**Hand-over note: cordless tracked pool cleaning robot**

I visited a pool-care company that sells under its own name through dealers and garden-centre chains. They want a battery-powered tracked robot that cleans the floor and walls of private pools, because customers are tired of trailing cables. They expect 10,000 a year. It is a middle-priced product. The chains reopen prices every autumn, so our customer will ask us each year where cost can come out, and returns must stay few.

What they need:

- Pools up to 100 m² and 3 m deep, cleaned on one charge, daily in summer.
- 1.5 hours at full power, with 130 W total input.
- Battery at 25.9 V nominal. It must take their stock charger: 30 V, 2 A, two-pin M12 push-pull plug.
- At least 14 m³/h through clean filters. Grit of 0.2 mm stays in, and there is room for 3.5 litres of debris.
- The owner empties it at the poolside without tools and without turning it over.
- At most 500 x 500 x 250 mm with the handle folded, and 10 kg dry, so that one person can carry it.
- The handle takes a 200 N pull when the robot is hauled out full of water. The water must then run out by itself.
- IP68 at 3 m, in chlorinated or salt water, and left in the sun.
- No finger reaches the pump's blades in use (ISO 13857). Nothing runs out of the water.
- Whatever rubs on the pool floor will wear. A dealer must be able to change it with hand tools.

Our side: we have moulding, machining, sheet-metal and assembly shops, and regular suppliers for castings, extrusions, springs, rubber, foam, textiles, belts, motors, batteries and electronics.

**Design reasoning**

## What the charge and the pool ask

- **Energy:** 130 W x 1.5 h = 195 Wh. Seven lithium cells in series give 25.9 V and charge to 29.4 V, just under the charger's 30 V. Three strings of 3.5 Ah give 10.5 Ah, or 272 Wh. Two strings would last 1.4 hours.
- **Area:** a 12.5 x 8 m pool, 1.5 m deep on average, has about 160 m² of floor and wall.
- **Walls:** the robot must be slightly heavier than water, and the pump's jet must press it on the wall.
- **Handle:** 200 N, all on one arm if the grip is seized at its end.

## Layout

| Choice | Taken | Alternative | Why it loses |
|---|---|---|---|
| Dry parts | one sealed box in the middle | a pod for each drive motor | two more housings and two wet cables with four glands; the shaft seals remain |
| Filter | two baskets beside the box, lifted out of the top | one 3.5 l layer above the box | over a 309 x 274 mm hatch it is 41 mm deep; the 221 mm stack becomes 262 mm, over the limit |
| | | a bag in the underside | the robot must be turned over |
| Steering | a gear motor for each side | one motor and a swivelling jet | the jet is needed to press on the wall |
| Pump | upright axial, in the middle | radial pump at one end | needs an elbow, and presses one end only |

The width follows from the middle outwards. Two 115 mm gear motors lie tail to tail in a box 286 mm wide inside. Bearing and seals reach 165 mm from the middle, the side plate 170, the drive belt 180, the track 200, the side cover 211 and the handle 225. That makes 450 mm.

## Rollers and tracks

Four foam-covered roller halves, 85 mm across, carry, drive and scrub. On each side a T5 belt turns the rear half, and a T5 track links it to the front half. The track runs 15 mm above the floor, so it doesn't wear there. Its length closes exactly: 2 x 315 + 34 x 5 = 800 mm, so it needs no tensioner. The 460 mm drive belt has an eccentric idler.

The motor turns at 60 rpm, and 22 to 34 teeth give 38.8 rpm, or 10.4 m/min. At the waterline about half the weight, 44 N, may be out of the water. That is 22 N a side, 0.94 N m at the roller and 0.61 N m at the motor. This is an upper bound, as rollers that the jet presses on with 4 N slip long before. The motor is rated at 3 N m. The rest covers trapped water, seal drag and debris, and a smaller motor is the first saving to try.

At the 3.1 N m peak the drive belt pulls 177 N. A plain bush in the side plate takes this next to the pinion, away from the seals. The 3 mm cross pin sees 413 N at each face of the 7.5 mm shaft end, or 58 MPa.

## Pump, jet and floats

The three-blade impeller has a lead of 14 x 360/96 = 52.5 mm. At 2,500 rpm it sweeps 27 m³/h without slip, so it may lose almost half and still give 14. The pump motor is brushless, because it runs all the time. Its 25 W of heat leave through an aluminium plate whose boss stands in the stream, at an estimated 18 K rise.

At 14 m³/h the jet gives about 4 N. Four foam floats displace about a litre and leave an estimated 2 N of weight in water, so the rollers need a friction of 0.5 on a wall. The float beside the battery is 240 mm long. At 200 mm it wouldn't carry the estimated 60 g that 3.5 Ah cells weigh over 2.6 Ah ones, and the robot would weigh 2.6 N and need a friction of 0.65. Without the floats the jet couldn't hold the robot. Most of the lift is on the battery's side, to keep it level.

## Keeping the box dry

The lid sits on a 3 mm ring in a 2.3 mm groove, squeezed by 23 %, under 20 screws. Ribs under the side screws stop the walls from bulging and prying the flange open. Each rotating shaft has two lip seals with grease between them. Every box is leak-tested at 0.5 bar, against 0.3 bar at 3 m. The air presses from outside, in a chamber, as the water does. So the box needs no way in for it, and the shaft seals, which are made to hold pressure from outside, need no caps. A leak shows as a fall in the chamber's pressure. The chamber is filled from a tank of known volume, so that a big leak shows too.

All leads stay inside the box, and no cable or hose crosses a moving joint. The lid's leads are about 200 mm long or more, so the lid lies beside the box while they are plugged in. Two probes let the motors run only in water.

## Handle

It swings 204° and folds to either end. With 200 N on one arm, the acetal pivot sleeve bends over 29.5 mm: 5,900 N mm / 193 mm³ = 31 MPa, not counting the steel screw inside it.

## Pieces

At 10,000 a year moulds pay for nearly every shape. They ask for even walls, draft and few slides.

| Pieces | Material | Process |
|---|---|---|
| Shell, lids, ridge bar, lock buttons, handle, side covers, side plates | ASA, for the sun | injection moulded |
| Tub, duct, idler hubs | ABS | injection moulded |
| Dry box and its lid | PC-ABS | injection moulded; the box's shaft seats bored |
| Battery and board tray | flame-retardant ABS | injection moulded |
| Drums, caps, pulleys, spacer rings, pinions, idlers, pivots, axle supports, lid plungers | acetal, for sliding | injection moulded |
| Baskets, covers | PP | baskets moulded over polyester mesh |
| Impeller | PA6-GF30 | injection moulded |
| Inlet flaps; drain valves, socket cap | EPDM; silicone | compression moulded |
| Roller sleeves; floats | PVA foam; closed-cell foam | moulded |
| Baffle gasket; battery pad | EPDM foam; foam | die-cut |
| Output shafts; axles | 316 | turned and ground; cut bar |
| Pump plate | 6061-T6 | turned, hard-anodised |
| Motor brackets | galvanised steel | stamped |
| Lock springs | 316 | coiled |

Motors, battery pack, belts, bearings, bushes, seals, switch, charge socket and screws are bought. The board is surface-mounted, except for its power sockets.

## Assembly and service

1. Fit shafts, bearings, seals, motors, tray, board and battery in the box. Plug in the lid, close it and test for leaks.
2. Fit the impeller and screw the box into the tub.
3. Add side plates, pinions, shell, duct, baskets, lids and handle.
4. Lift the rollers in from below, then fit axles, wheels, belts and side covers.

The rollers go in last so that a dealer can change a sleeve with the shell on. Side covers, wheels, axle and bush come off, and the roller drops out. The box lid comes out through the hatch.

## Check against the brief

- **100 m² on one charge:** to be tested. The rollers sweep 0.264 m x 10.4 m/min x 90 min = 247 m², 1.5 times the area. A pool 3 m deep all over has 223 m², which leaves 1.1 times, so the test must include one.
- **1.5 h at 130 W:** to be tested. A new pack's rated capacity gives 25.9 V x 10.5 Ah / 130 W = 2.1 h, enough until 28 % of it is lost to age, cold or voltage drop. Cells of 2.6 Ah and the same size would miss the target once 4 % is lost, and a summer of daily charging can take that. The 3.5 Ah cells cost more and charge for over five hours.
- **Charger:** the plug fits. Charging to 29.4 V leaves 0.6 V for the regulator and its diode, which is to be tested.
- **14 m³/h, and grip on walls:** to be tested, and with them how level the robot hangs: the longer float's added lift acts 96 mm further out than the cells' added weight.
- **0.2 mm grit:** met while the pump runs, as the mesh is 180 µm. An estimated 1 % of the flow comes in through the baskets' air vents, without which trapped air would upset the trim, but it too leaves by the mesh: 14 m³/h through two 150 x 18 mm inlets is 0.72 m/s, which holds the baskets about 0.26 kPa below the pool. Whether grit drifts out by the vents once the pump stops is to be tested.
- **3.5 litres:** met, about 4.2.
- **Emptying:** met. Press a button, open the lid, lift the basket.
- **Size:** met, 452 x 450 x 221 mm.
- **10 kg:** met by calculation, 9.1 kg.
- **200 N, and draining:** to be tested. Before that, the 3 mm side plate is to be worked out round the pivot's slot, where one arm bends it with 200 N x 42 mm = 8.4 N m.
- **IP68 at 3 m:** to be tested. The ring keeps an estimated 13 % squeeze at test pressure.
- **Chlorine, salt water and sun:** to be tested. Chlorine attacks acetal and PA6, so drums, pulleys, pivots, bushes, impeller and all other wet parts of these plastics need grades that their makers approve for pool water; none is chosen yet. The shaft seals' garter springs, unless ordered in 316, and the aluminium pump plate wherever its anodising is scratched, are the metals at risk. The lock springs are 316, as 304 pits sooner in salt and chlorine, and the side plates are ASA, as their ends see the sun and ABS would turn brittle there.
- **Fingers:** met, with 4 mm slots 13 mm above the impeller; behind slots of up to 4 mm the standard asks for a distance of 2 mm, for children too. With a basket out, a 12 mm gap over the box lid would lead to the duct's mouth, and only the probes and the switch would keep the pump still. So 48 bars on each side reach from the duct's baffle down to the box lid and leave slots of 3.9 mm at most; their drag counts in the test of the 14 m³/h.
- **Nothing runs out of water:** to be tested.
- **Wear parts:** met, with hand tools.
- **Price:** not costed; this must be done before the moulds are ordered.
- **Few returns:** not shown. Seals, belts and locks need an endurance run that stands for daily use in summer.

design.py (build123d, millimetres) builds the pieces and their assembly, and ends with product, the parts list, where each made piece names the folder of its shop programs. Its other words: bodies: what moves as one, the first standing still; joins: how the copies of a body hold; joints: a tree, each at 0 in the pose drawn; after: joints that move first; holds_by: the pair that keeps a setting, or hand, or load; flexible: thin and springy; stops: copies that meet at the end of a range; couples: gears, screws, belts and cables; followers: pushed along until they touch; rolls: how it runs on the floor; springs: their two ends; cables: drawn only; order: each copy with the way it comes from, and how far; show: about six seconds of the product at work; comes_out: pulls right out; along: threaded on before the wire is fixed; limbs: a latch, tab or flap that bends as part of its piece; yearly: how many are made in a year; spec: the ratings, loads, sizes and flows of such a product; drives: what moves each axis. Part 1 of 3:

FILE: design.py
"""Cordless tracked pool cleaner. x along the rollers, y along the travel (front is -y), z up."""
import functools
import math

from build123d import *


DRAFT = 0.6  # degrees, on ribs, bosses and bores
SLOPE = math.tan(math.radians(DRAFT))
UP, DOWN, RIGHT, LEFT = (0, 0, 1), (0, 0, -1), (1, 0, 0), (-1, 0, 0)
BOSS_D, PILOT_D, CLEAR_D = 7.5, 2.8, 3.9  # for 3.5 mm thread-forming screws
SMALL_BOSS_D, SMALL_PILOT_D, SMALL_CLEAR_D = 6.4, 2.3, 3.3  # for 2.9 mm ones

# Shell: rows of height, half width, half length and corner radius
SKIN = [(77, 204.5, 181.5, 39), (150, 195, 177.5, 36), (222, 179.5, 164.5, 31)]
SKIRT_Z = SKIN[0][0]
SIDE_BOW, END_BOW = 1700, 2600  # radii of the walls, seen from above
CROWN_AXIS_Z = -330  # lids, deck and tub rim are arcs about one axis
DECK_Z, SHELL_WALL, RIM_R = 214.3, 3, 5
ARCH_Z, ARCH_X, ARCH_LEAN, ARCH_R = 126, 155, 5, 16
HATCH_X, HATCH_Y = 154.3, 137  # opening under the lids; duct and box lid come out through it
HINGE_GAP_X, HINGE_GAP_Y = 174, 34
SIDE_HOLE_Z, SIDE_HOLE_D = 203, 7
SHELL_SCREWS, EAR_Z = [(x, y) for x in (-110, 110) for y in (-150, 150)], 183

# Lids, ridge bar and locks
LID_Z, LID_WALL, LID_X, LID_Y, LID_R = 221, 2.5, 173, 165.5, 27
LID_BACK, LID_SKIRT_Z, LID_HEEL = 16, 204, 29
HINGE_Y, HINGE_Z, HINGE_D, HINGE_L, LID_SWING = 22, 213, 4, 45, 100
KNUCKLE_X, KNUCKLE_W, KNUCKLE_R, HINGE_X = 146, 22, 5.5, LID_X - HINGE_L
STOP_X, STOP_W, STOP_RISE, STOP_REACH = 96, 22, 5, 11.8
OUTLET_R, RING_Z, RIDGE_Y, RIDGE_Z, RIDGE_T = 40, 203, 25, 197, 3
GUARD_RINGS, GUARD_BAR, GUARD_SLOT = 6, 1.3, 4  # ISO 13857: no finger passes a 4 mm slot
BUTTON_W, BUTTON_H, BUTTON_R, BUTTON_Z, BUTTON_Y, BUTTON_LEAN = 39, 35, 10, 165.5, 175.7, 9.5
BUTTON_BACK, BUTTON_TRAVEL, STEM_D, SPRING_SEAT_Y = 152.5, 3.5, 7, 170
GUIDE_Y = BUTTON_BACK - BUTTON_TRAVEL
HOOK_Y, HOOK_W, HOOK_Z, BARB = 158, 15, 180, 2.5
PLUNGER_AT, PLUNGER_Z, PLUNGER_HEAD, PLUNGER_LIFT = (36, 152), 192, 2.5, 5  # lifts the unlocked lid for the fingers

# Handle
PIVOT_Z, PIVOT_D, JOURNAL_D, SLOT_Y = 175, 13, 12, 46
SHOE_L, SHOE_H, SHOE_T, SHOE_END_X, SHOE_PEG_X, SHOE_PEG_D = 52, 24, 3, 182.5, 15, 4.5
PIVOT_KEY, PIVOT_FLATS, RACK_PITCH, RACK_STEPS = 8.4, 10, 6.5, 6  # the pivot is set in steps to either side
HANDLE_REST = 12  # degrees below level
ARM_L, ARM_W, ARM_T, ARM_X, ARM_BOW, ARM_CREST, ARM_WALL, ARM_RIM_R = 233, 48, 18, 225, 1900, 40, 2.8, 1
BOSS_X, BOSS_FLOOR_X, PIVOT_FLANGE_X, WAIST_X, PIVOT_END_X = 196, 201, 196.5, 212, 216.5
GRIP_AT, GRIP_W, GRIP_H, GRIP_X, GRIP_WALL = 222, 58, 64, 193.5, 2.5
TONGUE_W, TONGUE_T, TONGUE_X, GRIP_SCREW_X, GRIP_MIDDLE_X = 30, 12, 171, 178, 9
BUMPER_X, BUMPER_OUT = 160, 38.85

# Floats: most of their lift is on the battery's side, so that the flooded robot hangs level and weighs 0.2 kg in water
FLOATS, FLOAT_L = (-124, -54, 54), 68
TRIM_L, TRIM_H, TRIM_T, TRIM_Z, TRIM_PEGS = 240, 80, 30, 122, (-60, 60)

# Rollers and tracks
AXLE_Y, AXLE_Z, AXLE_D, AXLE_L = 157.5, 42.5, 8, 414.6
FOAM_D, FOAM_X, FOAM_L, FOAM_SEAM = 85, 5, 132, 158
FOAM_STRETCH, RIB_H, RIB_END_X = 0.8, 2.2, 90
DRUM_D, DRUM_WALL, DRUM_X0, DRUM_X1, SPIGOT_D = 56.5, 2.5, 6.3, 154.8, 16
SPLINE_ROOT, SPLINE_TIP, SPLINE_W, HUB_D = 12, 15.2, 4.2, 19.4
PITCH, PULLEY_TEETH, PINION_TEETH = 5, 34, 22  # T5 belts
WHEEL_X, PULLEY_X, PULLEY_END_X, FLANGE_R = 170.6, 180.4, 200.3, 28.5
TRACK_W, TRACK_X, BELT_W, BELT_X = 16, 184, 8, 172.1
CORD_DEPTH, BELT_BACK, BELT_TOOTH = 0.425, 1, 1.2  # T5, ISO 17396: a pulley is 0.85 under its pitch diameter
IDLER_AT, IDLER_D, IDLER_BORE, IDLER_END_X, ECCENTRIC, NOTCH_STEP = (36.5, 19.7), 30, 16, 181, 3.5, 15  # tensions the drive belt
COVER_X, COVER_T, COVER_R, COVER_WALL = 201, 10, 29, 3
COVER_SCREWS = [(y, 5) for y in (-94, 94)]
PLATE_X, PLATE_WALL, PLATE_R, PLATE_TOP_Y, BUSH_X, BUSH_FLANGE_X = 170, 3, 29.5, 122, 156, 169.3  # only the round ends show

# Tub
TUB_Z, TUB_X, TUB_Y, TUB_FLARE, TUB_WALL, TUB_RIM_Z = 12, 155, 105, 0.2, 3, 211.1
TUB_SCREWS = [(s * y, z) for s in (-1, 1) for y, z in ((62, AXLE_Z), (105, 110), (105, PIVOT_Z))]
INLET_Y, INLET_L, INLET_W = 84, 150, 18
DRAINS, DRAIN_PCD = [(115, -80), (-115, 80)], 21
SUPPORT_SCREWS, SUPPORT_T = (-14, 14), 8
GUIDE_RIB_X, LEDGES, LEDGE_Y = 127, (-127, -62, 0, 62, 127), 125.5

# Dry box and what it holds
BOX_Z, BOX_TOP, BOX_X, BOX_Y, BOX_R, BOX_WALL = 19, 140, 143, 43, 10, 3.5
FLANGE_X, FLANGE_Y, FLANGE_T, BOX_LID_T, CORD_D, GROOVE_OUT, GROOVE_DEEP = 152, 57.5, 4.4, 4, 3, 4, 2.3
SIDE_SCREWS, END_SCREW_X = [(35.5 * k, y) for k in range(-4, 5) for y in (-53.5, 53.5)], 152.6
BOX_RIB_T, BOX_RIB_Y, BOX_RIB_RUN_OUT = 3.2, 56.5, 28  # ribs under the side screws keep the walls from bulging and prying the lid off its ring
BOX_RIB_Z, CORNER_RIB_Z, BOX_ROOT_R = 22, 100, 1
BOX_SCREWS = SIDE_SCREWS + [(-END_SCREW_X, 0), (END_SCREW_X, 0)]
FOOT_SCREWS = [(x, y) for x in (-132, 132) for y in (-30, 30)]
TRAY_SCREWS = [(x, y) for x in (-70, 70) for y in (-34, 34)]
SHAFT_D, SEAL_D, SEAL_W, BEARING_W, NOSE_D = 8, 16, 7, 5, 23
MOTOR_X, MOTOR_D, MOTOR_PCD, MOTOR_PILOT, GEARBOX_L, CAN_L, ENCODER_L = 120.5, 36, 28, 22, 39.5, 57, 14
SOCKET_X, SOCKET_D, SET_SCREW_X, BEARING_X, NOSE_X, PIN_X, SHAFT_END_X = 129.5, 16, 133, 145.5, 164.8, 173.2, 185
TRACK_D, TRACK_END_X, END_D, SHAFT_FLAT = 7.96, 170.4, 7.5, 3  # the output shaft steps down, so that nothing is dragged over the seals' track
SHEET, SHELF_Z, BRACKET_Y = 2, 62, 37
TRAY_T, TRAY_X, TRAY_Y, NOTCH_X = 2.5, 116, 40, 26
CELL_D, CELL_ROWS, PACK_W, PACK_X, PACK_Z, PAD_T = 18.4, (6, 5, 5, 5), 69, -86.4, 70.5, 5
BOARD_X, BOARD_Z, BOARD_L, BOARD_W, BOARD_R, BOARD_T = 86, 72, 96, 72, 3, 1.6
BOARD_HOLES = [(x, y) for x in (-43, 24) for y in (-31, 31)]
PUMP_D, PUMP_L, PUMP_Z, PUMP_PCD, PUMP_PILOT = 57, 66, 129, 38, 22
PUMP_PLATE_D, PUMP_PLATE_T, PUMP_PLATE_PCD, PUMP_BOSS_D = 74, 4, 67, 28
PUMP_RING_Z, PUMP_RING_CORD, PUMP_GROOVE_D, PUMP_GROOVE_W = 144, 2.5, 24.2, 3.15
LID_TOP = BOX_TOP + BOX_LID_T
SWITCH_AT, CHARGER_AT, PANEL_HOLE, PANEL_Z, PANEL_T, PANEL_FLANGE, TOWER_R = (121, 0), (66, 0), 16.2, 196, 4, 22, 15.5  # reached from above, between the shut lids
PANEL_CORD, PANEL_SEAT, TETHER_X = 1.5, 1.15, 96
PROBES, PROBE_Z, PROBE_SEAT, TAG_T, TAG_REACH = [(80, -30), (115, -30)], LID_TOP + 1.5, 0.75, 0.3, 12.25  # two screw heads sense the water
IMPELLER_Z, IMPELLER_H, IMPELLER_D, BLADES, BLADE_SWEEP, BLADE_RISE, BLADE_T = 164, 20, 67.5, 3, 96, 14, 2.4
DUCT_Z, DUCT_D, DUCT_WALL, BAFFLE_Z, GASKET_T = 160, 70, 2.5, 163, 3
DUCT_SCREWS = [(x, y) for x in (-35, 35) for y in (-35, 35)]

# Filter baskets
BASKET_Z, BASKET_TOP, BASKET_WALL, MESH_T, MESH_TOP = 22, 187, 2, 0.4, 166
BASKET_FOOT, BASKET_MOUTH = (137, 61.5, 100), (141, 59.5, 126)  # half length, near and far side
FLAP_STUDS, STUD_D, FLAP_T = [(x, 66.5) for x in (-66, -22, 22, 66)], 3, 1


# ---------------------------------------------------------------- plain bodies that features are made from

def slab(x0, x1, y0, y1, z0, z1):
    return Solid.make_box(abs(x1 - x0), abs(y1 - y0), abs(z1 - z0), Plane((min(x0, x1), min(y0, y1), min(z0, z1))))


def rod(d, at, length, way=UP):
    return Solid.make_cylinder(d / 2, length, Plane(at, z_dir=way))


def peg(d, at, length, way=UP, draft=DRAFT):
    """A drafted boss or core pin, d across at its root."""
    return Solid.make_cone(d / 2, d / 2 - length * math.tan(math.radians(draft)), length, Plane(at, z_dir=way))


def turned(profile, at=(0, 0, 0), way=UP):
    """A body of revolution from corners (radius, height)."""
    face = Face(Wire.make_polygon([(r, 0, z) for r, z in profile]))
    return Solid.revolve(face, 360, Axis.Z).moved(Plane(at, z_dir=way).location)


def screw_hole(at, depth, way, d=PILOT_D):
    """The drafted pilot hole of a thread-forming screw, with its lead-in."""
    r = d / 2 + 0.06
    return turned([(0, -0.2), (r + 0.35, -0.2), (r + 0.35, 0), (r, 0.6), (r - depth * SLOPE, depth), (0, depth)], at, way)


def prism(corners, way):
    return Solid.extrude(Face(Wire.make_polygon(corners)), Vector(way))


def along_x(corners, x0, x1):
    return prism([(x0, y, z) for y, z in corners], (x1 - x0, 0, 0))


def along_y(corners, y0, y1):
    return prism([(x, y0, z) for x, z in corners], (0, y1 - y0, 0))


def vee(x, y0, y1, z, depth):
    """A 90 degree tooth or notch along y, under the level z."""
    return along_y([(x - depth - 0.2, z + 0.2), (x + depth + 0.2, z + 0.2), (x, z - depth)], y0, y1)


def rounded(x0, x1, y0, y1, r, z):
    """A level rectangle with round corners."""
    face = Face(Wire.make_polygon([(x0, y0, z), (x1, y0, z), (x1, y1, z), (x0, y1, z)]))
    return face.fillet_2d(r, face.vertices()) if r > 0 else face


def drafted(face, tip, draft=DRAFT):
    """A level face, extruded to the height tip and narrowing on its way."""
    way = Vector(0, 0, tip - face.center().Z)
    body = Solid.extrude(face, way)
    walls = [wall for wall in body.faces() if abs(wall.normal_at().Z) < 0.5]
    return body.draft(walls, Plane(face.center(), z_dir=way), draft)


def block(x0, x1, y0, y1, root, tip, r=0, draft=DRAFT):
    """A drafted rib, pad or pocket that narrows from its root to its tip."""
    return drafted(rounded(*sorted((x0, x1)), *sorted((y0, y1)), r, root), tip, draft)


def hopper(foot, mouth, z0, z1, r):
    """A tapered box with round corners; foot and mouth are its half length, near side and far side."""
    (a, near0, far0), (b, near1, far1) = foot, mouth
    body = along_x([(near0, z0), (far0, z0), (far1, z1), (near1, z1)], -200, 200) & prism([(-a, -200, z0), (a, -200, z0), (b, -200, z1), (-b, -200, z1)], (0, 400, 0))
    body = body.solid()
    return body.fillet(r, [edge for edge in body.edges() if abs(edge.tangent_at().Z) > 0.5])


def stadium(x0, x1, r, z, y=0):
    edges = [Edge.make_line((x0, y - r, z), (x1, y - r, z)), Edge.make_three_point_arc((x1, y - r, z), (x1 + r, y, z), (x1, y + r, z)),
             Edge.make_line((x1, y + r, z), (x0, y + r, z)), Edge.make_three_point_arc((x0, y + r, z), (x0 - r, y, z), (x0, y - r, z))]
    return Face(Wire(edges))


def polar(r, angle, z=0):
    return (r * math.cos(math.radians(angle)), r * math.sin(math.radians(angle)), z)


def round_about(body, count, start=0):
    """A pattern about the z axis."""
    return [body.rotate(Axis.Z, start + 360 * k / count) for k in range(count)]


def under(top):
    """All that lies under the arc whose crown is at this height."""
    return Solid.make_cylinder(top - CROWN_AXIS_Z, 600, Plane((-300, 0, CROWN_AXIS_Z), x_dir=DOWN, z_dir=(1, 0, 0)))


def bowed(z, a, b, r, side=SIDE_BOW, end=END_BOW):
    """The plan of shell and lids: four shallow arcs with round corners."""
    x, y = a, b
    for _ in range(6):  # where the arcs meet
        x, y = a - side + math.sqrt(side ** 2 - y ** 2), b - end + math.sqrt(end ** 2 - x ** 2)
    ring = [(x, -y), (a, 0), (x, y), (0, b), (-x, y), (-a, 0), (-x, -y), (0, -b), (x, -y)]
    plan = Face(Wire([Edge.make_three_point_arc(*[(*point, z) for point in ring[k:k + 3]]) for k in (0, 2, 4, 6)]))
    return plan.fillet_2d(r, plan.vertices())


SIDE = Plane.YZ.location  # pieces along an axle or on a side are drawn with their z outward, from the robot's middle


# ---------------------------------------------------------------- shell, lids, ridge bar and locks

@functools.cache
def skin(inset):
    with BuildPart() as body:
        loft([bowed(z - (2 if inset and z == SKIRT_Z else 0), a - inset, b - inset, r - inset) for z, a, b, r in SKIN])
        add(under(DECK_Z - inset), mode=Mode.INTERSECT)
        fillet(body.faces().sort_by(Axis.Z)[-1].edges(), RIM_R - inset)
    return body.part


def arch():
    """The cut-out over the rear roller."""
    foot = ARCH_X + ARCH_LEAN
    with BuildPart() as cutter:
        with BuildSketch(Plane.XZ.offset(-160)) as outline:
            half = [(foot + 9, SKIRT_Z - 8), (foot + 9, SKIRT_Z - 0.4), (foot, SKIRT_Z + 0.4), (ARCH_X, ARCH_Z)]
            Polygon(*half, *[(-x, z) for x, z in half[::-1]], align=None)
            fillet(outline.vertices().group_by(Axis.Y)[-1], ARCH_R)
            fillet([v for v in outline.vertices() if abs(abs(v.X) - foot) < 0.01], 6)
        extrude(amount=-40, taper=-DRAFT)
    return cutter.part


def facing_out(body):
    """Stands a body whose z points out of the rear wall at the lock button."""
    return body.moved(Location(Plane((0, 0, BUTTON_Z), x_dir=(-1, 0, 0), z_dir=(0, 1, 0))))


def lock_openings():
    w, h = BUTTON_W / 2 + 0.7, BUTTON_H / 2 + 0.7
    return [facing_out(block(-w, w, -h, h, 200, GUIDE_Y, BUTTON_R + 0.7)), facing_out(rod(STEM_D + 0.8, (0, 0, GUIDE_Y - 5), 30))]


def side_openings(side):
    """The pivot's hole (right) or slot (left), and the way to the ridge bar's screw."""
    r = PIVOT_D / 2 + 0.3
    pivot = rod(2 * r, (0, PIVOT_Z, 182), 43) if side > 0 else drafted(stadium(r - SLOT_Y, SLOT_Y - r, r + 0.4, 225, PIVOT_Z), 182)
    way = turned([(0, HINGE_GAP_X - 1), (SMALL_CLEAR_D / 2, HINGE_GAP_X - 1), (SMALL_CLEAR_D / 2, HINGE_GAP_X + 3), (SIDE_HOLE_D / 2, HINGE_GAP_X + 3), (SIDE_HOLE_D / 2, 225), (0, 225)], (0, SIDE_HOLE_Z, 0))
    return [body.moved(on_side(side)) for body in (pivot, way)]


def deck_cup(x, y):
    """The recess and hole of a screw that holds the shell down."""
    return turned([(0, EAR_Z - 1), (CLEAR_D / 2, EAR_Z - 1), (CLEAR_D / 2, EAR_Z + 3), (3.8, EAR_Z + 3), (4, 200), (0, 200)], (x, y, 0))


SPRING = {"wire": 0.8, "outer": 11, "active_coils": 7, "free_length": 32, "fitted_length": SPRING_SEAT_Y - GUIDE_Y}
CUP_Z = PLUNGER_Z - SPRING["fitted_length"]
PLUNGER_GUIDE_Z = CUP_Z - 9
PLUNGER_END_Z = PLUNGER_GUIDE_Z - PLUNGER_LIFT


def plunger_cup():
    """The seat of the rear plunger's spring, and the guide of its stem."""
    r = STEM_D / 2 + 0.2
    return turned([(0, PLUNGER_GUIDE_Z), (r, PLUNGER_GUIDE_Z), (r + 0.1, CUP_Z), (6.5, CUP_Z), (6.8, 200), (0, 200)], (*PLUNGER_AT, 0))


def make_shell():
    with BuildPart() as shell:
        add(skin(0))
        add(skin(SHELL_WALL), mode=Mode.SUBTRACT)
        hanging = [peg(13, (x, y, 196), 196 - EAR_Z, DOWN) for x, y in SHELL_SCREWS]
        # Behind each button: a wall that stops its whole rim, and two rails that guide its four corners
        guide = [(-23.4, 23.4, GUIDE_Y - 3.3, GUIDE_Y + 0.8), *[(s * 15.3, s * 18.3, GUIDE_Y - 1, 165) for s in (-1, 1)]]
        hanging += [wall for plan in guide for wall in round_about(block(*plan, 196, BUTTON_Z - BUTTON_H / 2 - 5), 2)]
        hanging += [cup for d, top, foot in ((18.4, 196, CUP_Z - 2.5), (12.2, CUP_Z, PLUNGER_GUIDE_Z)) for cup in round_about(peg(d, (*PLUNGER_AT, top), top - foot, DOWN), 2)]
        hanging += round_about(block(HINGE_GAP_X - 0.1, HINGE_GAP_X + 3.1, -6, 6, DECK_Z - 1, SIDE_HOLE_Z - 5), 2)
        add([body & under(DECK_Z - 1) for body in hanging])
        add(block(-HATCH_X, HATCH_X, -HATCH_Y, HATCH_Y, 215, 189, 4, draft=1), mode=Mode.SUBTRACT)
        add(slab(-HINGE_GAP_X, HINGE_GAP_X, -HINGE_GAP_Y, HINGE_GAP_Y, 209, 216), mode=Mode.SUBTRACT)
        add(round_about(block(-10, 10, 154, LID_Y - 0.5, 194, 184, 1, draft=1), 2), mode=Mode.SUBTRACT)  # for the lids' hooks
        for body in [arch(), *lock_openings(), plunger_cup()]:
            add(round_about(body, 2), mode=Mode.SUBTRACT)
        add([*side_openings(1), *side_openings(-1), *[deck_cup(x, y) for x, y in SHELL_SCREWS]], mode=Mode.SUBTRACT)
    return shell.part


@functools.cache
def lid_body(inset):
    """The rear lid's outer shape, or the room inside it."""
    with BuildPart() as body:
        add(drafted(bowed(180, LID_X - inset + 0.3, LID_Y - inset + 0.3, LID_R - inset, 2600, 2200), 225, 1))
        add(under(LID_Z - inset), mode=Mode.INTERSECT)
        add(along_x([(-200, 170), (LID_BACK + inset - 0.5, 170), (LID_BACK + inset + 0.1, 226), (-200, 226)], -200, 200), mode=Mode.SUBTRACT)
        add(peg(2 * (OUTLET_R + inset) + 0.4, (0, 0, 226), 56, DOWN), mode=Mode.SUBTRACT)
        fillet([edge for edge in body.edges() if abs(edge.tangent_at().Z) > 0.9 and abs(edge.center().X) < OUTLET_R and edge.center().Y < LID_HEEL], 7 - inset)
        fillet(body.faces().sort_by(Axis.Z)[-1].edges(), 3.2 - inset)
    return body.part


def below_lid():
    """What lies under the lid's rim: the deck, and the gap that the hinge edge dips into."""
    heel = along_x([(-50, LID_SKIRT_Z), (LID_HEEL - 1, LID_SKIRT_Z), (LID_HEEL + 1, 216), (-50, 216)], -250, 250)
    return under(DECK_Z) - heel - rod(2 * OUTLET_R + 8, (0, 0, LID_SKIRT_Z), 20)


def knuckle_notch(x):
    w = KNUCKLE_W / 2 + 0.7
    return block(x - w, x + w, 5, HINGE_Y + KNUCKLE_R + 2.5, 223, LID_SKIRT_Z - 1, 1)


def under_stop(x):
    """Shapes a stop lug's underside, which stands upright when the lid is open, and trims the wall to pass the ridge bar's rib."""
    def underside(y):
        return y, HINGE_Z + STOP_RISE - LID_WALL - (y - HINGE_Y + STOP_REACH) * math.tan(math.radians(LID_SWING - 90))

    low, trimmed = LID_SKIRT_Z - 1, LID_SKIRT_Z + 2.5
    return along_x([(5, low), (LID_BACK + 4, low), (LID_BACK + 4, trimmed), (LID_BACK + 0.4, trimmed), underside(LID_BACK + 0.2), underside(5)], x - STOP_W / 2, x + STOP_W / 2)


def over_stop(x):
    """The step down to a stop lug."""
    return block(x - STOP_W / 2, x + STOP_W / 2, 5, LID_BACK + 8, 223, HINGE_Z + STOP_RISE, 1)


def stop_cheeks(x):
    """They brace a stop lug on both sides."""
    tip, top = HINGE_Y - STOP_REACH, HINGE_Z + STOP_RISE
    side = along_x([(tip, top), (tip + 1, top + 1.5), (tip + 3, top + 2.2), (LID_BACK + 9, top + 2.2), (LID_BACK + 9, top)], x - STOP_W, x + STOP_W)
    return [block(x + s * (STOP_W / 2 - 2.2), x + s * STOP_W / 2, tip, LID_BACK + 9, top, top + 3) & side for s in (-1, 1)]


def hinge_bore(side):
    """Through the lid's wall and both cheeks of a knuckle."""
    return rod(HINGE_D + 0.25, (side * (KNUCKLE_X - KNUCKLE_W / 2 - 4), HINGE_Y, HINGE_Z), 70, (side, 0, 0))


def lid_slit(x):
    return block(x - 0.8, x + 0.8, LID_Y - 3.5, LID_Y + 3, 186, 193)


def make_lid():
    with BuildPart() as lid:
        add(lid_body(0))
        add(lid_body(LID_WALL), mode=Mode.SUBTRACT)
        ribs = [block(x - 0.8, x + 0.8, LID_BACK + 1, LID_Y - 4, 222, 186, draft=0.5) for x in (-60, 60)]
        cheeks, pin_stop = (KNUCKLE_X - KNUCKLE_W / 2 - 3.3, KNUCKLE_X + KNUCKLE_W / 2 + 3.3), (HINGE_X - 2, HINGE_X - 0.2)  # this rib and the shell's edge shut the hinge pin in
        ribs += [block(s * x0, s * x1, LID_BACK + 1, HINGE_Y + KNUCKLE_R + 5, 222, LID_SKIRT_Z + 3) for s in (-1, 1) for x0, x1 in (cheeks, pin_stop)]
        ribs += [block(s * (STOP_X - STOP_W / 2 - 3), s * (STOP_X + STOP_W / 2 + 3), LID_BACK + 1.5, LID_BACK + 10.5, 222, HINGE_Z + STOP_RISE - LID_WALL) for s in (-1, 1)]
        x, y = PLUNGER_AT
        ribs += [block(x - a, x + a, y - b, y + b, 200, PLUNGER_Z + PLUNGER_HEAD) for a, b in ((4.5, 0.8), (0.8, 4.5))]  # the plunger presses here
        add([body & under(LID_Z - 1) for body in ribs])
        add(below_lid(), mode=Mode.SUBTRACT)
        add(block(-HOOK_W / 2, HOOK_W / 2, HOOK_Y - 0.2, HOOK_Y + 2.7, 198, HOOK_Z - 6) & under(LID_Z - 1))  # hook
        add(along_x([(HOOK_Y + 1, HOOK_Z - 6), (HOOK_Y + 1, HOOK_Z), (HOOK_Y - BARB, HOOK_Z), (HOOK_Y - BARB, HOOK_Z - 1), (HOOK_Y, HOOK_Z - 6)], 0.5 - HOOK_W / 2, HOOK_W / 2 - 0.5))
        for s in (-1, 1):
            add(slab(s * STOP_X - STOP_W / 2, s * STOP_X + STOP_W / 2, HINGE_Y - STOP_REACH, LID_BACK + 1, HINGE_Z + 1, HINGE_Z + STOP_RISE))
            add([under_stop(s * STOP_X), over_stop(s * STOP_X), knuckle_notch(s * KNUCKLE_X), hinge_bore(s), lid_slit(s * 15)], mode=Mode.SUBTRACT)
            add(stop_cheeks(s * STOP_X))
    return lid.part


def knuckle(inset):
    r, w = KNUCKLE_R - inset, KNUCKLE_W / 2 - inset
    foot, lean = RIDGE_Z + (-1 if inset else 1), 0.25
    with BuildPart() as body:
        add(block(-w - lean, w + lean, -r - lean, r + lean, foot, HINGE_Z + r))
        fillet(body.edges().filter_by(Axis.X).group_by(Axis.Z)[-1], r - 0.3)
    return body.part


KNUCKLES = [(x, y) for x in (-KNUCKLE_X, KNUCKLE_X) for y in (-HINGE_Y, HINGE_Y)]
SPOKES = (30, 90, 150)


def ridge_bores(side):
    """The tight seats of two hinge pins, the window under each, and the pilot hole for the shell's screw."""
    inner, face = KNUCKLE_X - KNUCKLE_W / 2, HINGE_Y - KNUCKLE_R
    seats = [rod(HINGE_D - 0.03, (side * (inner - 1), y, HINGE_Z), 70, (side, 0, 0)) for y in (-HINGE_Y, HINGE_Y)]
    windows = [block(s * (face - 2), s * (face + 3.4), HINGE_Z - 8, HINGE_Z - 3.5, HINGE_GAP_X + 26, inner + 2.4).moved(on_side(side)) for s in (-1, 1)]
    return seats + windows + [screw_hole((side * HINGE_GAP_X, 0, SIDE_HOLE_Z), 12, (-side, 0, 0), SMALL_PILOT_D)]


TETHER_GRIP = 1.4


def tether_recess():
    return peg(6.5, (TETHER_X, 0, RIDGE_Z), RIDGE_T - TETHER_GRIP)


def make_ridge():
    top, bore, swing = RIDGE_Z + RIDGE_T, DUCT_D / 2 + 1.5, math.radians(LID_SWING)
    stop_y = HINGE_Y - STOP_REACH * math.cos(swing) - (STOP_RISE - LID_WALL) * math.sin(swing)  # where the open lid's lugs stand
    with BuildPart() as ridge:
        with BuildSketch(Plane.XY.offset(RIDGE_Z)):
            RectangleRounded(2 * HINGE_GAP_X - 0.4, 2 * RIDGE_Y, 2)
            with Locations(*KNUCKLES):
                RectangleRounded(KNUCKLE_W + 4, 2 * KNUCKLE_R + 3, 1.5)
            Circle(OUTLET_R + 1)
            Circle(bore + 0.5, mode=Mode.SUBTRACT)
            for k in range(1, GUARD_RINGS + 1):  # the guard keeps fingers from the impeller
                Circle(bore - k * (GUARD_SLOT + GUARD_BAR) + GUARD_BAR)
                Circle(bore - k * (GUARD_SLOT + GUARD_BAR), mode=Mode.SUBTRACT)
            for angle in SPOKES:
                Rectangle(2 * bore + 2, 1.8, rotation=angle)
            with PolarLocations(bore - 10, 2 * len(SPOKES)):
                Rectangle(21.4, GUARD_BAR)
            with Locations(SWITCH_AT, CHARGER_AT):
                Circle(PANEL_FLANGE / 2 + 2, mode=Mode.SUBTRACT)
            with Locations((TETHER_X, 0)):
                Circle(STUD_D / 2 + 0.05, mode=Mode.SUBTRACT)
        extrude(amount=RIDGE_T)
        add(turned([(bore, RIDGE_Z), (OUTLET_R - 0.9, RIDGE_Z), (OUTLET_R - 1, RING_Z), (bore + 0.1, RING_Z)]))
        chamfer(ridge.edges().group_by(Axis.Z)[-1], 0.6)
        add([block(-bore - 0.5, bore + 0.5, -1, 1, RIDGE_Z, RING_Z - 0.7).rotate(Axis.Z, angle) for angle in SPOKES])
        add([block(x - STOP_W / 2 + 1.5, x + STOP_W / 2 - 1.5, s * stop_y, s * (RIDGE_Y - 0.2), top, top + 3.8) for x in (-STOP_X, STOP_X) for s in (-1, 1)])  # the lids' stops
        add([block(s * 38, s * (HATCH_X - 19), y - 1, y + 1, RIDGE_Z, RIDGE_Z - 7) for s in (-1, 1) for y in (-TOWER_R - 6, TOWER_R + 6)])
        add([knuckle(0).moved(Pos(x, y)) for x, y in KNUCKLES])
        add([knuckle(2.4).moved(Pos(x, y)) for x, y in KNUCKLES], mode=Mode.SUBTRACT)
        with BuildSketch(Plane.YZ.offset(HINGE_GAP_X - 13.5)):
            with Locations((0, SIDE_HOLE_Z)):
                Circle(SMALL_BOSS_D / 2)
            Polygon((-3.3, top - 1), (3.3, top - 1), (3.2, SIDE_HOLE_Z), (-3.2, SIDE_HOLE_Z), align=None)
        boss = extrude(amount=13.5)
        mirror(boss, about=Plane.YZ)
        add([*ridge_bores(1), *ridge_bores(-1), tether_recess()], mode=Mode.SUBTRACT)
    return ridge.part


def button_body(inset):
    """The lock button's cup; z points out of the shell, y up."""
    w, h = BUTTON_W / 2 - inset, BUTTON_H / 2 - inset
    face = Plane((0, 0, BUTTON_Y - inset), z_dir=(0, math.tan(math.radians(BUTTON_LEAN)), 1))
    return block(-w, w, -h, h, BUTTON_BACK - bool(inset), BUTTON_Y + 6, BUTTON_R - inset).split(face, Keep.BOTTOM)


def button_slot():
    return prism([(-8.5, 10, HOOK_Y - 0.3), (8.5, 10, HOOK_Y - 0.3), (8.5, 10, 168.5), (-8.5, 10, 168.5)], (0, 30, 0))


def make_button():
    wall, lean = 2.5, math.tan(math.radians(BUTTON_LEAN))
    end = GUIDE_Y - 3
    with BuildPart() as button:
        add(button_body(0))
        fillet(button.faces().sort_by(Axis.Z)[-1].edges(), 1)
        add(button_body(wall), mode=Mode.SUBTRACT)
        add(peg(STEM_D + 0.3, (0, 0, BUTTON_Y - 1.5), BUTTON_Y - 1.5 - end, DOWN))
        add([block(-6.5, 6.5, -0.8, 0.8, BUTTON_Y - 1.5, SPRING_SEAT_Y), block(-0.8, 0.8, -6.5, 6.5, BUTTON_Y - 1.5, SPRING_SEAT_Y)])
        for y in (2, 5, 8):  # finger grip
            z = BUTTON_Y - y * lean
            add(block(-6, 6, y - 0.8, y + 0.8, z - 0.5, z + 0.4, 0.6, draft=15))
        add([button_slot(), screw_hole((0, 0, end), 25, UP, SMALL_PILOT_D)], mode=Mode.SUBTRACT)
    return button.part


def make_plunger():
    """Stands in the deck under a lid."""
    r, shoulder, end = STEM_D / 2, CUP_Z + 1 - PLUNGER_Z, PLUNGER_END_Z - PLUNGER_Z
    with BuildPart() as plunger:
        add(turned([(0, PLUNGER_HEAD), (5.7, PLUNGER_HEAD), (6.2, PLUNGER_HEAD - 0.5), (6.2, 0), (4.5, 0), (4.3, shoulder), (r, shoulder), (r - 0.15, end + 0.4), (r - 0.5, end), (0, end)]))
        add([peg(4.4, (0, 0, PLUNGER_HEAD), -shoulder, DOWN), screw_hole((0, 0, end), 13, UP, SMALL_PILOT_D)], mode=Mode.SUBTRACT)
    return plunger.part


def make_spring():
    with BuildPart() as spring:
        with BuildSketch():
            Circle(SPRING["outer"] / 2)
            Circle(SPRING["outer"] / 2 - SPRING["wire"], mode=Mode.SUBTRACT)
        extrude(amount=SPRING["fitted_length"])
    return spring.part


# ---------------------------------------------------------------- handle

def inside_bow(inset):
    """All that lies inboard of the arm's bowed outer face, less inset. On an arm x runs to the grip and z outward."""
    return Solid.make_cylinder(ARM_BOW - inset, 120, Plane((ARM_CREST, -60, ARM_X - ARM_BOW), x_dir=DOWN, z_dir=(0, 1, 0)))


def arm_outline(inset):
    r = ARM_W / 2 - inset
    return drafted(stadium(0, ARM_L, r, ARM_X + 2), 190, 1)


def tongue(inset):
    w, t = TONGUE_W / 2 - inset, TONGUE_T / 2 - inset + 0.27
    return block(GRIP_AT - w, GRIP_AT + w, -t, t, GRIP_SCREW_X + 26, TONGUE_X + inset, 4 - inset)


@functools.cache
def arm_body(inset):
    with BuildPart() as body:
        add(arm_outline(inset))
        add(inside_bow(ARM_T - inset), mode=Mode.SUBTRACT)
        floor = BOSS_FLOOR_X + inset if inset else BOSS_X
        add(peg(ARM_W - 2 * inset - 1, (0, 0, ARM_X - 14), ARM_X - 14 - floor, DOWN, 1.5))
        add(tongue(inset))
    return body.part


def arm_bore():
    """The hollow of the boss, the bore and the captive washer's pocket. The bore is waisted, so that the handle can stand 6 degrees askew."""
    r, floor = JOURNAL_D / 2 + 0.3, PIVOT_END_X - 0.9
    return turned([(0, BOSS_X), (20.5, BOSS_X), (20.35, BOSS_FLOOR_X), (r + 1.2, BOSS_FLOOR_X), (r, WAIST_X - 1.2), (r, WAIST_X + 1.2), (r + 0.3, floor), (8.3, floor), (8.4, ARM_X), (0, ARM_X)])


def tongue_hole():
    return rod(CLEAR_D, (GRIP_AT, -50, GRIP_SCREW_X), 100, (0, 1, 0))


def make_arm():
    with BuildPart() as arm:
        add(arm_body(0))
        add(inside_bow(0), mode=Mode.INTERSECT)
        fillet(arm.faces().sort_by(Axis.Z)[-1].edges(), ARM_RIM_R)
        add(arm_body(ARM_WALL), mode=Mode.SUBTRACT)
        add(arm_outline(1.4) - inside_bow(2.5), mode=Mode.SUBTRACT)  # the cover's rebate
        add(block(GRIP_AT - 3.6, GRIP_AT + 3.6, -TONGUE_T / 2 + 1, TONGUE_T / 2 - 1, TONGUE_X + 1, GRIP_SCREW_X + 4))  # takes the screw's squeeze
        add(peg(JOURNAL_D + 9, (0, 0, BOSS_FLOOR_X + 1), PIVOT_END_X - BOSS_FLOOR_X + 4))
        add([block(x - 0.9, x + 0.9, 1.5 - ARM_W / 2, ARM_W / 2 - 1.5, 195, ARM_X) & inside_bow(5) - inside_bow(ARM_T - 1) for x in (50, 100, 150, 195)])
        add([arm_bore(), tongue_hole()], mode=Mode.SUBTRACT)
    return arm.part


def make_arm_cover():
    with BuildPart() as cover:
        add(Solid.extrude(stadium(0, ARM_L, ARM_W / 2 - 1.9, 200), (0, 0, 30)))
        add(inside_bow(0), mode=Mode.INTERSECT)
        add(inside_bow(2.5), mode=Mode.SUBTRACT)
        add([rod(10.5, (0, 0, 200), 30), rod(4, (ARM_L + 16.5, 0, 200), 30)], mode=Mode.SUBTRACT)  # for the pivot screw; drain
    return cover.part


PIVOT_ROOT_X = PLATE_X + SHOE_T


def pivot_flats(across):
    return [slab(-8, 8, s * across / 2, s * 8, PIVOT_ROOT_X - 1, PIVOT_ROOT_X + 3) for s in (-1, 1)]


def make_pivot():
    r, j, flange, root = PIVOT_D / 2, JOURNAL_D / 2, PIVOT_FLANGE_X, PIVOT_ROOT_X
    with BuildPart() as pivot:
        add(turned([(2.9, root), (r - 0.6, root), (r - 0.25, root + 0.4), (r, flange), (9.5, flange), (9.5, flange + 2.6), (j, flange + 2.6),
                    (j - 0.15, PIVOT_END_X - 0.5), (j - 0.6, PIVOT_END_X), (2.9, PIVOT_END_X), (2.65, flange)]))
        add([flat.moved(Pos(0, 0, 0.2)) for flat in pivot_flats(PIVOT_FLATS)], mode=Mode.SUBTRACT)  # keyed in the shoe
    return pivot.part


def make_shoe():
    """Spreads the pivot's load over the side plate, and its teeth keep the setting. Only its face shows, through the shell's slot."""
    r, half, root = PIVOT_D / 2, SHOE_L / 2, PIVOT_ROOT_X
    with BuildPart() as shoe:
        add([block(-half, half, -SHOE_H / 2, SHOE_H / 2, PLATE_X, root, 3), peg(PIVOT_D + 5.6, (0, 0, root), SHOE_END_X - root)])
        gusset = along_y([(1 - half, root), (half - 1, root), (half - 1, root + 1), (r, SHOE_END_X - 0.5), (-r, SHOE_END_X - 0.5), (1 - half, root + 1)], -SHOE_H, SHOE_H)
        add([block(1 - half, half - 1, s * 4.4, s * 6.6, root, SHOE_END_X) & gusset for s in (-1, 1)])
        add([vee(k * RACK_PITCH, s * (PIVOT_KEY / 2 + 0.6), s * (SHOE_H / 2 - 0.5), PLATE_X, 0.95) for k in (-3, -1, 1, 3) for s in (-1, 1)])
        add([peg(SHOE_PEG_D + 0.1, (s * SHOE_PEG_X, 0, PLATE_X), PLATE_X - SLIDER_X, DOWN) for s in (-1, 1)])
        socket = turned([(0, root), (r - 0.17, root), (r - 0.07, SHOE_END_X - 0.6), (r + 0.5, SHOE_END_X), (0, SHOE_END_X)]).cut(*pivot_flats(PIVOT_FLATS + 0.2))
        add([socket, rod(5.5, (0, 0, PLATE_X), SHOE_T)], mode=Mode.SUBTRACT)
    return shoe.part


SLIDER_L, SLIDER_H, SLIDER_X, SLIDER_BACK_X, NUT_SEAT_X, NUT_FLATS, NUT_H = 44, 18, 164, 157.4, 165.5, 8, 6.2  # for an ISO 7040 M5 nut


def nut_pocket():
    """Open only at the top, where the side plate's rib shuts it: the nut can neither turn nor fall out."""
    w = NUT_FLATS / 2 + 0.05
    corner = w / math.cos(math.radians(30))
    return prism([(x, y, NUT_SEAT_X) for x, y in ((-w, -corner / 2), (0, -corner), (w, -corner / 2), (w, corner / 2), (w + 0.4, 40), (-w - 0.4, 40), (-w, corner / 2))], (0, 0, -NUT_H - 0.2))


def slider_holes():
    """The tight seats of the shoe's pegs."""
    return [rod(SHOE_PEG_D - 0.08, (s * SHOE_PEG_X, 0, SLIDER_X), PLATE_X - SLIDER_X) for s in (-1, 1)]


def make_slider():
    top, h = PLATE_X - PLATE_WALL, SLIDER_H / 2
    with BuildPart() as slider:
        add([block(-SLIDER_L / 2, SLIDER_L / 2, -h, h, SLIDER_X, top, 3), block(-6.3, 6.3, -7, h, SLIDER_X, SLIDER_BACK_X, 1.5)])
        add(round_about(block(6.5, 11.5, -PIVOT_KEY / 2, PIVOT_KEY / 2, top, PLATE_X - 0.5, 1), 2))  # they run in the side plate's slot
        add([nut_pocket(), *slider_holes(), peg(5.6, (0, 0, top), top - NUT_SEAT_X, DOWN), rod(5.5, (0, 0, SLIDER_BACK_X), 3)], mode=Mode.SUBTRACT)
    return slider.part


def grip_body(inset):
    with BuildPart() as body:
        add(block(inset - GRIP_X, GRIP_X - inset, inset - GRIP_W / 2, GRIP_W / 2 - inset, -bool(inset), GRIP_H / 2 - inset, 15 - inset, draft=1.5))
        fillet(body.faces().sort_by(Axis.Z)[-1].edges(), 12 - inset)
    return body.part


GRIP_HEADS = [(-GRIP_SCREW_X, TONGUE_T / 2 + 0.1), (-GRIP_MIDDLE_X, 0)]  # where screws go in, and how high their bosses end


def grip_counterbore(x, z):
    return turned([(0, z - 1), (CLEAR_D / 2, z - 1), (CLEAR_D / 2, z + 3), (3.7, z + 3), (4.1, GRIP_H / 2 + 1), (0, GRIP_H / 2 + 1)], (x, 0, 0))


def grip_mouth(side):
    return block(side * (GRIP_X - 6), side * (GRIP_X + 2), -TONGUE_W / 2 - 0.3, TONGUE_W / 2 + 0.3, -1, TONGUE_T / 2 + 0.5)


def grip_vents():
    """Air leaves and water drains by a window in each shoulder and two holes in the middle."""
    top = GRIP_H / 2 + 1
    return [block(s * (GRIP_X - 5.5), s * (GRIP_X + 2), -13, 13, top, top - 11, 1.5) for s in (-1, 1)] + [peg(5.1, (0, s * 12, top), GRIP_WALL + 1.5, DOWN) for s in (-1, 1)]


def seam_notches():
    """They are uppermost while the handle floats."""
    return [block(x - 3, x + 3, s * (GRIP_W / 2 - 6), s * (GRIP_W / 2 + 1), -1, 2) for x in (-14, 14) for s in (-1, 1)]


def bumper(x):
    """A fin that lies flat on the shell beside the arch when the handle is folded."""
    inner = 4 - GRIP_W / 2
    return block(x - 1.4, x + 1.4, -45, inner, 0, 26) & along_x([(0, 0), (-BUMPER_OUT - 0.2, 0), (-BUMPER_OUT, 18), (2.2 - BUMPER_OUT, 26), (0, 26)], x - 2, x + 2)


def make_grip():
    """One half of the crossbar; the other is the same, turned over."""
    top = GRIP_H / 2 - 1.5
    with BuildPart() as grip:
        add([grip_body(0), bumper(-BUMPER_X), bumper(BUMPER_X)])
        add(grip_body(GRIP_WALL), mode=Mode.SUBTRACT)
        for x, z in GRIP_HEADS:
            add([peg(12.6, (x, 0, top), top - z, DOWN) & grip_body(1), peg(BOSS_D + 0.4, (-x, 0, top), top - z, DOWN)])
            add([grip_counterbore(x, z), screw_hole((-x, 0, z), top - 1 - z, UP)], mode=Mode.SUBTRACT)
        ends = {s * x + t * (FLOAT_L / 2 + 1) for x in FLOATS for s in (-1, 1) for t in (-1, 1)}
        add([block(x - 0.9, x + 0.9, -14, 14, top, 12) for x in sorted(ends)])  # keep the floats in place
        add([grip_mouth(1), grip_mouth(-1), *grip_vents(), *seam_notches()], mode=Mode.SUBTRACT)
    return grip.part


def make_float():
    w, h = GRIP_W / 2 - GRIP_WALL - 0.2, GRIP_H / 2 - GRIP_WALL - 0.1
    with BuildPart() as foam:
        add(block(-FLOAT_L / 2, FLOAT_L / 2, -w, w, 0, h, 12, draft=1.5))
        fillet(foam.faces().sort_by(Axis.Z)[-1].edges(), 10)
        mirror(about=Plane.XY)
    return foam.part


TRIM = Pos(0, 0, TRIM_Z) * Rot(0, 0, 180) * SIDE * Pos(0, 0, PLATE_X)


def make_trim_float():
    """Fills the room between the left side plate and the shell."""
    with BuildPart() as foam:
        add(block(-TRIM_L / 2, TRIM_L / 2, -TRIM_H / 2, TRIM_H / 2, 0, TRIM_T, 12, draft=1.5))
        add(skin(SHELL_WALL + 0.4).moved(TRIM.inverse()), mode=Mode.INTERSECT)
        add([peg(7.2, (x, 0, 0), TRIM_T, UP, 1.5) for x in TRIM_PEGS], mode=Mode.SUBTRACT)
        add([peg(9, (y, z - TRIM_Z, 0), 4) for y, z in TUB_SCREWS if abs(z - TRIM_Z) < TRIM_H / 2], mode=Mode.SUBTRACT)  # room for the side plate's screw heads
    return foam.part


# ---------------------------------------------------------------- chassis

def tub_x(z):
    return TUB_X + (z - TUB_Z) * SLOPE


def tub_y(z):
    return TUB_Y + (z - TUB_Z) * TUB_FLARE


@functools.cache
def tub_body(inset):
    with BuildPart() as body:
        heights = (TUB_Z + inset, 215 + inset)
        add(hopper(*[(tub_x(z) - inset, inset - tub_y(z), tub_y(z) - inset) for z in heights], *heights, 6 - inset))
        fillet(body.faces().sort_by(Axis.Z)[0].edges(), 4.5 - inset)
    return body.part


def tub_notches():
    """The way down for the dry box's nose, and the seat of the ridge bar, in the right end wall."""
    r, x = NOSE_D / 2 + 1, TUB_X - 6
    slot = along_x([(-r, AXLE_Z - r), (r, AXLE_Z - r), (r + 1.8, RIDGE_Z + 1), (-r - 1.8, RIDGE_Z + 1)], x, x + 10)
    return [slot, along_x([(-HINGE_GAP_Y, RIDGE_Z), (HINGE_GAP_Y, RIDGE_Z), (HINGE_GAP_Y + 0.5, 216), (-HINGE_GAP_Y - 0.5, 216)], x, x + 10)]


def inlet(grow, root=BASKET_Z + 1, tip=TUB_Z - 1, draft=DRAFT):
    l, w = INLET_L / 2 + grow, INLET_W / 2 + grow
    return block(-l, l, INLET_Y - w, INLET_Y + w, root, tip, 3 + grow, draft)


def inlet_mouth():
    """The hole in a collar, with the funnel that takes the basket's spout."""
    return inlet(2.5) + inlet(5.3, BASKET_Z + 1, BASKET_Z - 4, 30)


def basket_guides():
    """Ramps that bring the rear basket's foot over its collar."""
    (x, near, far), root = BASKET_FOOT, TUB_Z + TUB_WALL - 1
    ramps = [[(near - 13.5, root), (near - 0.3, root), (near - 0.5, BASKET_Z + 4), (near - 11.5, 56), (near - 13, 56)],
             [(far + 0.4, root), (far + 0.6, BASKET_Z), (far + 2, BASKET_Z + 9), (tub_y(57) - 2, 57), (tub_y(root) - 1.5, root)]]
    sides = [block(u - 1.2, u + 1.2, 40, 120, root, 60) & along_x(ramp, u - 2, u + 2) for u in (-GUIDE_RIB_X, GUIDE_RIB_X) for ramp in ramps]
    end, y = [(x + 0.5, root), (x + 0.8, BASKET_Z + 9), (TUB_X - 1.5, 60), (TUB_X - 1.5, root)], (near + far) / 2
    return sides + [block(-TUB_X, TUB_X, y - 1.2, y + 1.2, root, 60) & along_y([(s * u, z) for u, z in end], y - 2, y + 2) for s in (-1, 1)]


def foot_cup(x, y):
    """The recess under the tub for a screw of the dry box."""
    return turned([(0, TUB_Z - 1), (4.1, TUB_Z - 1), (4, BOX_Z - 3), (CLEAR_D / 2, BOX_Z - 3), (CLEAR_D / 2, BOX_Z), (0, BOX_Z)], (x, y, 0))


def over_ear(x, y):
    s = math.copysign(1, y)
    return block(x - 8, x + 8, s * (tub_y(193) + 0.5), s * 162, 200, EAR_Z)


FLARE = math.degrees(math.atan(TUB_FLARE))
SUPPORT = Pos(0, AXLE_Y, AXLE_Z) * Rot(-FLARE, 0, 0)  # the rear centre support; its y is square to the tub's wall
SUPPORT_REACH = (AXLE_Y - tub_y(AXLE_Z)) * math.cos(math.radians(FLARE))


def support_holes():
    return [rod(CLEAR_D + 0.7, (SUPPORT * Pos(0, -SUPPORT_REACH - 1.5, z)).position - Vector(0, 4, 0), 80, (0, 1, 0)) for z in SUPPORT_SCREWS]


def tub_pilots(side):
    return [screw_hole((side * (PLATE_X - PLATE_WALL), y, z), 11.5, (-side, 0, 0)) for y, z in TUB_SCREWS]

def make_tub():
    floor = TUB_Z + TUB_WALL
    with BuildPart() as tub:
        add(tub_body(0))
        for x, y in SHELL_SCREWS:  # ears for the shell's screws
            s = math.copysign(1, y)
            add([block(x - 7, x + 7, s * (tub_y(EAR_Z) - 1.5), s * (tub_y(193) + 0.8), 196, EAR_Z - 1, draft=-DRAFT),
                 slab(x - 7, x + 7, s * (tub_y(EAR_Z) - 1.5), y + s * 6, EAR_Z - 3, EAR_Z), peg(BOSS_D, (x, y, EAR_Z - 3), 10, DOWN)])
            gusset = along_x([(0, EAR_Z), (y + s * 5, EAR_Z), (y + s * 5, EAR_Z - 3), (s * (tub_y(150) - 1), 150), (0, 150)], x - 8, x + 8)
            add([block(x + t * 4.8, x + t * 6.95, s * 125, s * 160, EAR_Z - 1, 150) & gusset for t in (-1, 1)])
            add([screw_hole((x, y, EAR_Z), 11.5, DOWN), over_ear(x, y)], mode=Mode.SUBTRACT)
        add(under(TUB_RIM_Z), mode=Mode.INTERSECT)
        add(tub_body(TUB_WALL), mode=Mode.SUBTRACT)
        for s in (-1, 1):
            add([peg(BOSS_D, (s * (tub_x(z) - 1), y, z), PLATE_X - PLATE_WALL - tub_x(z) + 1, (s, 0, 0)) for y, z in TUB_SCREWS])
            add(tub_pilots(s), mode=Mode.SUBTRACT)
        add(round_about(inlet(5.9, floor - 1, BASKET_Z), 2))  # collars that the baskets stand on
        ledges = [block(x - 1.2, x + 1.2, LEDGE_Y, HATCH_Y, 125, BAFFLE_Z) & tub_body(TUB_WALL / 2) for x in LEDGES]  # carry the baffle's rim
        add([copy for rib in basket_guides() + ledges for copy in round_about(rib, 2)])
        add([peg(13.5, (x, y, floor - 1), BOX_Z - floor + 1) for x, y in FOOT_SCREWS])
        add([block(x - 1, x + 1, -60, 60, floor - 1, BOX_Z - 0.3) for x in (-90, -30, 30, 90)])
        for body in [inlet_mouth(), *tub_notches(), *support_holes()]:
            add(round_about(body, 2), mode=Mode.SUBTRACT)
        add([foot_cup(x, y) for x, y in FOOT_SCREWS], mode=Mode.SUBTRACT)
        with BuildSketch(Plane.XY.offset(TUB_Z)):  # seats of the drain valves
            with Locations(*DRAINS):
                Circle(2.5)
                with PolarLocations(DRAIN_PCD / 2, 6):
                    Circle(3.8)
        extrude(amount=TUB_WALL, mode=Mode.SUBTRACT)
    return tub.part


def plate_outline(inset, z):
    """On a side plate x runs along the robot and y up from the axles."""
    r, top = PLATE_R - inset, RIDGE_Z - AXLE_Z - inset
    knee, shoulder = polar(r, 66), (PLATE_TOP_Y - 0.7 * inset, top)
    with BuildSketch(Plane.XY.offset(z)) as outline:
        with BuildLine():
            ThreePointArc((AXLE_Y, -r), (AXLE_Y + r, 0), (AXLE_Y + knee[0], knee[1]))
            Polyline((AXLE_Y + knee[0], knee[1]), shoulder, (-shoulder[0], top), (-AXLE_Y - knee[0], knee[1]))
            ThreePointArc((-AXLE_Y - knee[0], knee[1]), (-AXLE_Y - r, 0), (-AXLE_Y, -r))
            Line((-AXLE_Y, -r), (AXLE_Y, -r))
        make_face()
        fillet(outline.vertices().group_by(Axis.Y)[-1], 24 - inset)
    return outline.sketch.face()


def plate_body(inset):
    return drafted(plate_outline(inset, 150), PLATE_X - inset)


def behind_plate():
    """The tub's end wall, as the side plate meets it."""
    return along_x([(-60, 100), (200, 100), (200, tub_x(AXLE_Z + 200)), (-60, tub_x(AXLE_Z - 60))], -250, 250)


def roller_gate(y, grow=0):
    """The way down for a drum's spigot once its bush is pulled out, or the walls round it."""
    w = SPIGOT_D / 2 + 0.25 + grow
    return block(y - w, y + w, -PLATE_R - 3, 0, PLATE_X + 1 - 1.5 * grow, 153 + grow * 1.5)


def shoulder_way(y):
    """Here a drum's shoulder passes the rim."""
    return block(y - 12, y + 12, -PLATE_R - 1, 0, 150, BUSH_X, draft=3)


def bush_seat(y):
    z = BUSH_FLANGE_X
    return turned([(0, BUSH_X - 3), (9, BUSH_X - 3), (9, z - 0.5), (9.5, z), (12.2, z), (12.3, PLATE_X + 1), (0, PLATE_X + 1)], (y, 0, 0))


IDLER_SEATS = [Pos(s * IDLER_AT[0], IDLER_AT[1], 0) * Rot(0, 0, 0 if s > 0 else 180) for s in (1, -1)]  # the right plate uses the first, the left one the second


def idler_notches(each_way, r0, r1, depth):
    """A fan of teeth about the screw of the idler's hub."""
    return [vee(0, r0, r1, PLATE_X, depth).rotate(Axis.Z, k * NOTCH_STEP - 90) for k in range(-each_way, each_way + 1)]


def idler_pilots():
    return [screw_hole((0, 0, PLATE_X), 12.5, DOWN).moved(seat) for seat in IDLER_SEATS]


def make_side_plate():
    back, pivot = PLATE_X - PLATE_WALL, PIVOT_Z - AXLE_Z
    with BuildPart() as plate:
        add(plate_body(0))
        add(plate_body(PLATE_WALL), mode=Mode.SUBTRACT)
        root = back + 1
        ribs = [block(x - 1.1, x + 1.1, 1 - PLATE_R, pivot - 10, root, 152) for x in (-20, 20)]  # close the tub's slot
        ribs += [block(10 - PLATE_TOP_Y, PLATE_TOP_Y - 10, y - 1.1, y + 1.1, root, 152) for y in (pivot - SLIDER_H / 2 - 1.4, pivot + SLIDER_H / 2 + 1.4)]
        ribs += [block(s * 20, s * x, y - 1, y + 1, root, 159) for s in (-1, 1) for x, y in ((AXLE_Y + 10, 28), (AXLE_Y - 13.5, 92))]
        ribs += [block(s * 68, s * (AXLE_Y - 10), -5, -3, root, 159) for s in (-1, 1)]
        add(ribs)
        add([behind_plate(), shoulder_way(-AXLE_Y), shoulder_way(AXLE_Y)], mode=Mode.SUBTRACT)
        add([boss for y in (-AXLE_Y, AXLE_Y) for boss in (peg(24.4, (y, 0, root), root - BUSH_X, DOWN), roller_gate(y, 2) & plate_body(PLATE_WALL / 2))])
        add([peg(BOSS_D + 0.2, (0, 0, root), root - BUSH_X, DOWN).moved(seat) for seat in IDLER_SEATS])
        add(idler_pilots() + [notch.moved(seat) for seat in IDLER_SEATS for notch in idler_notches(5, 8.5, 12, 0.7)], mode=Mode.SUBTRACT)
        add([vee(k * RACK_PITCH, pivot - SHOE_H / 2, pivot + SHOE_H / 2, PLATE_X, 1) for k in range(-RACK_STEPS - 3, RACK_STEPS + 4)], mode=Mode.SUBTRACT)  # for the pivot shoe's teeth
        add(turned([(0, root), (NOSE_D / 2 + 2.8, root), (NOSE_D / 2 + 2.7, 159), (NOSE_D / 2 + 0.8, 159), (NOSE_D / 2 + 0.2, 159.6), (NOSE_D / 2 + 0.1, NOSE_X + 1.4), (0, NOSE_X + 1.4)]))
        add([peg(BOSS_D + 1.6, (x, y, PLATE_X - 1), COVER_X + 1.5 - PLATE_X) for x, y in COVER_SCREWS])
        for x, y in COVER_SCREWS:
            add([screw_hole((x, y, COVER_X + 0.5), 12, DOWN), peg(4.4, (x, y, back - 1), COVER_X - 13.5 - back + 1)], mode=Mode.SUBTRACT)
        add([peg(8, (x, TRIM_Z - AXLE_Z, PLATE_X - 1), 15) for x in TRIM_PEGS])  # for a trim float
        add([peg(4, (x, TRIM_Z - AXLE_Z, back - 1), 16) for x in TRIM_PEGS], mode=Mode.SUBTRACT)
        add([bush_seat(-AXLE_Y), bush_seat(AXLE_Y), roller_gate(-AXLE_Y), roller_gate(AXLE_Y), rod(SHAFT_D + 2, (0, 0, 160), 12)], mode=Mode.SUBTRACT)
        with BuildSketch(Plane.XY.offset(back)):
            with Locations(*[(y, z - AXLE_Z) for y, z in TUB_SCREWS]):
                Circle(CLEAR_D / 2)
            with Locations((0, pivot)):
                RectangleRounded(2 * (RACK_STEPS * RACK_PITCH + SHOE_PEG_X) + SHOE_PEG_D + 2, PIVOT_KEY + 0.3, 1)
        extrude(amount=PLATE_WALL, mode=Mode.SUBTRACT)
    return plate.part


def cover_body(inset):
    with BuildPart() as body:
        add(drafted(stadium(-AXLE_Y, AXLE_Y, COVER_R - inset, COVER_X - bool(inset)), COVER_X + COVER_T - inset, 2))
        fillet(body.faces().sort_by(Axis.Z)[-1].edges(), 7 - inset)
    return body.part


def cover_counterbore(x, y):
    return turned([(0, COVER_X), (CLEAR_D / 2, COVER_X), (CLEAR_D / 2, COVER_X + 3), (3.6, COVER_X + 3), (3.75, COVER_X + COVER_T + 1), (0, COVER_X + COVER_T + 1)], (x, y, 0))


def make_side_cover():
    face = COVER_X + COVER_T
    floor = face - COVER_WALL - 0.2
    with BuildPart() as cover:
        add(cover_body(0))
        add(cover_body(COVER_WALL), mode=Mode.SUBTRACT)
        add([peg(11, (x, y, face - 2), COVER_T - 2.5, DOWN) for x, y in COVER_SCREWS])
        for y in (-AXLE_Y, AXLE_Y):  # sockets of the axles
            add(peg(13, (y, 0, face - 2), COVER_T - 2, DOWN))
            add(turned([(0, COVER_X), (AXLE_D / 2 + 0.7, COVER_X), (AXLE_D / 2 + 0.13, COVER_X + 0.6), (AXLE_D / 2 + 0.05, floor), (0, floor)], (y, 0, 0)), mode=Mode.SUBTRACT)
        add(drafted(stadium(-154, 154, 8.8, face + 0.1, -2.5), face - 1.1, 55), mode=Mode.SUBTRACT)  # the long groove
        add([cover_counterbore(x, y) for x, y in COVER_SCREWS], mode=Mode.SUBTRACT)
    return cover.part


def support_pilots():
    return [screw_hole((0, -SUPPORT_REACH, z), 12, (0, 1, 0)) for z in SUPPORT_SCREWS]
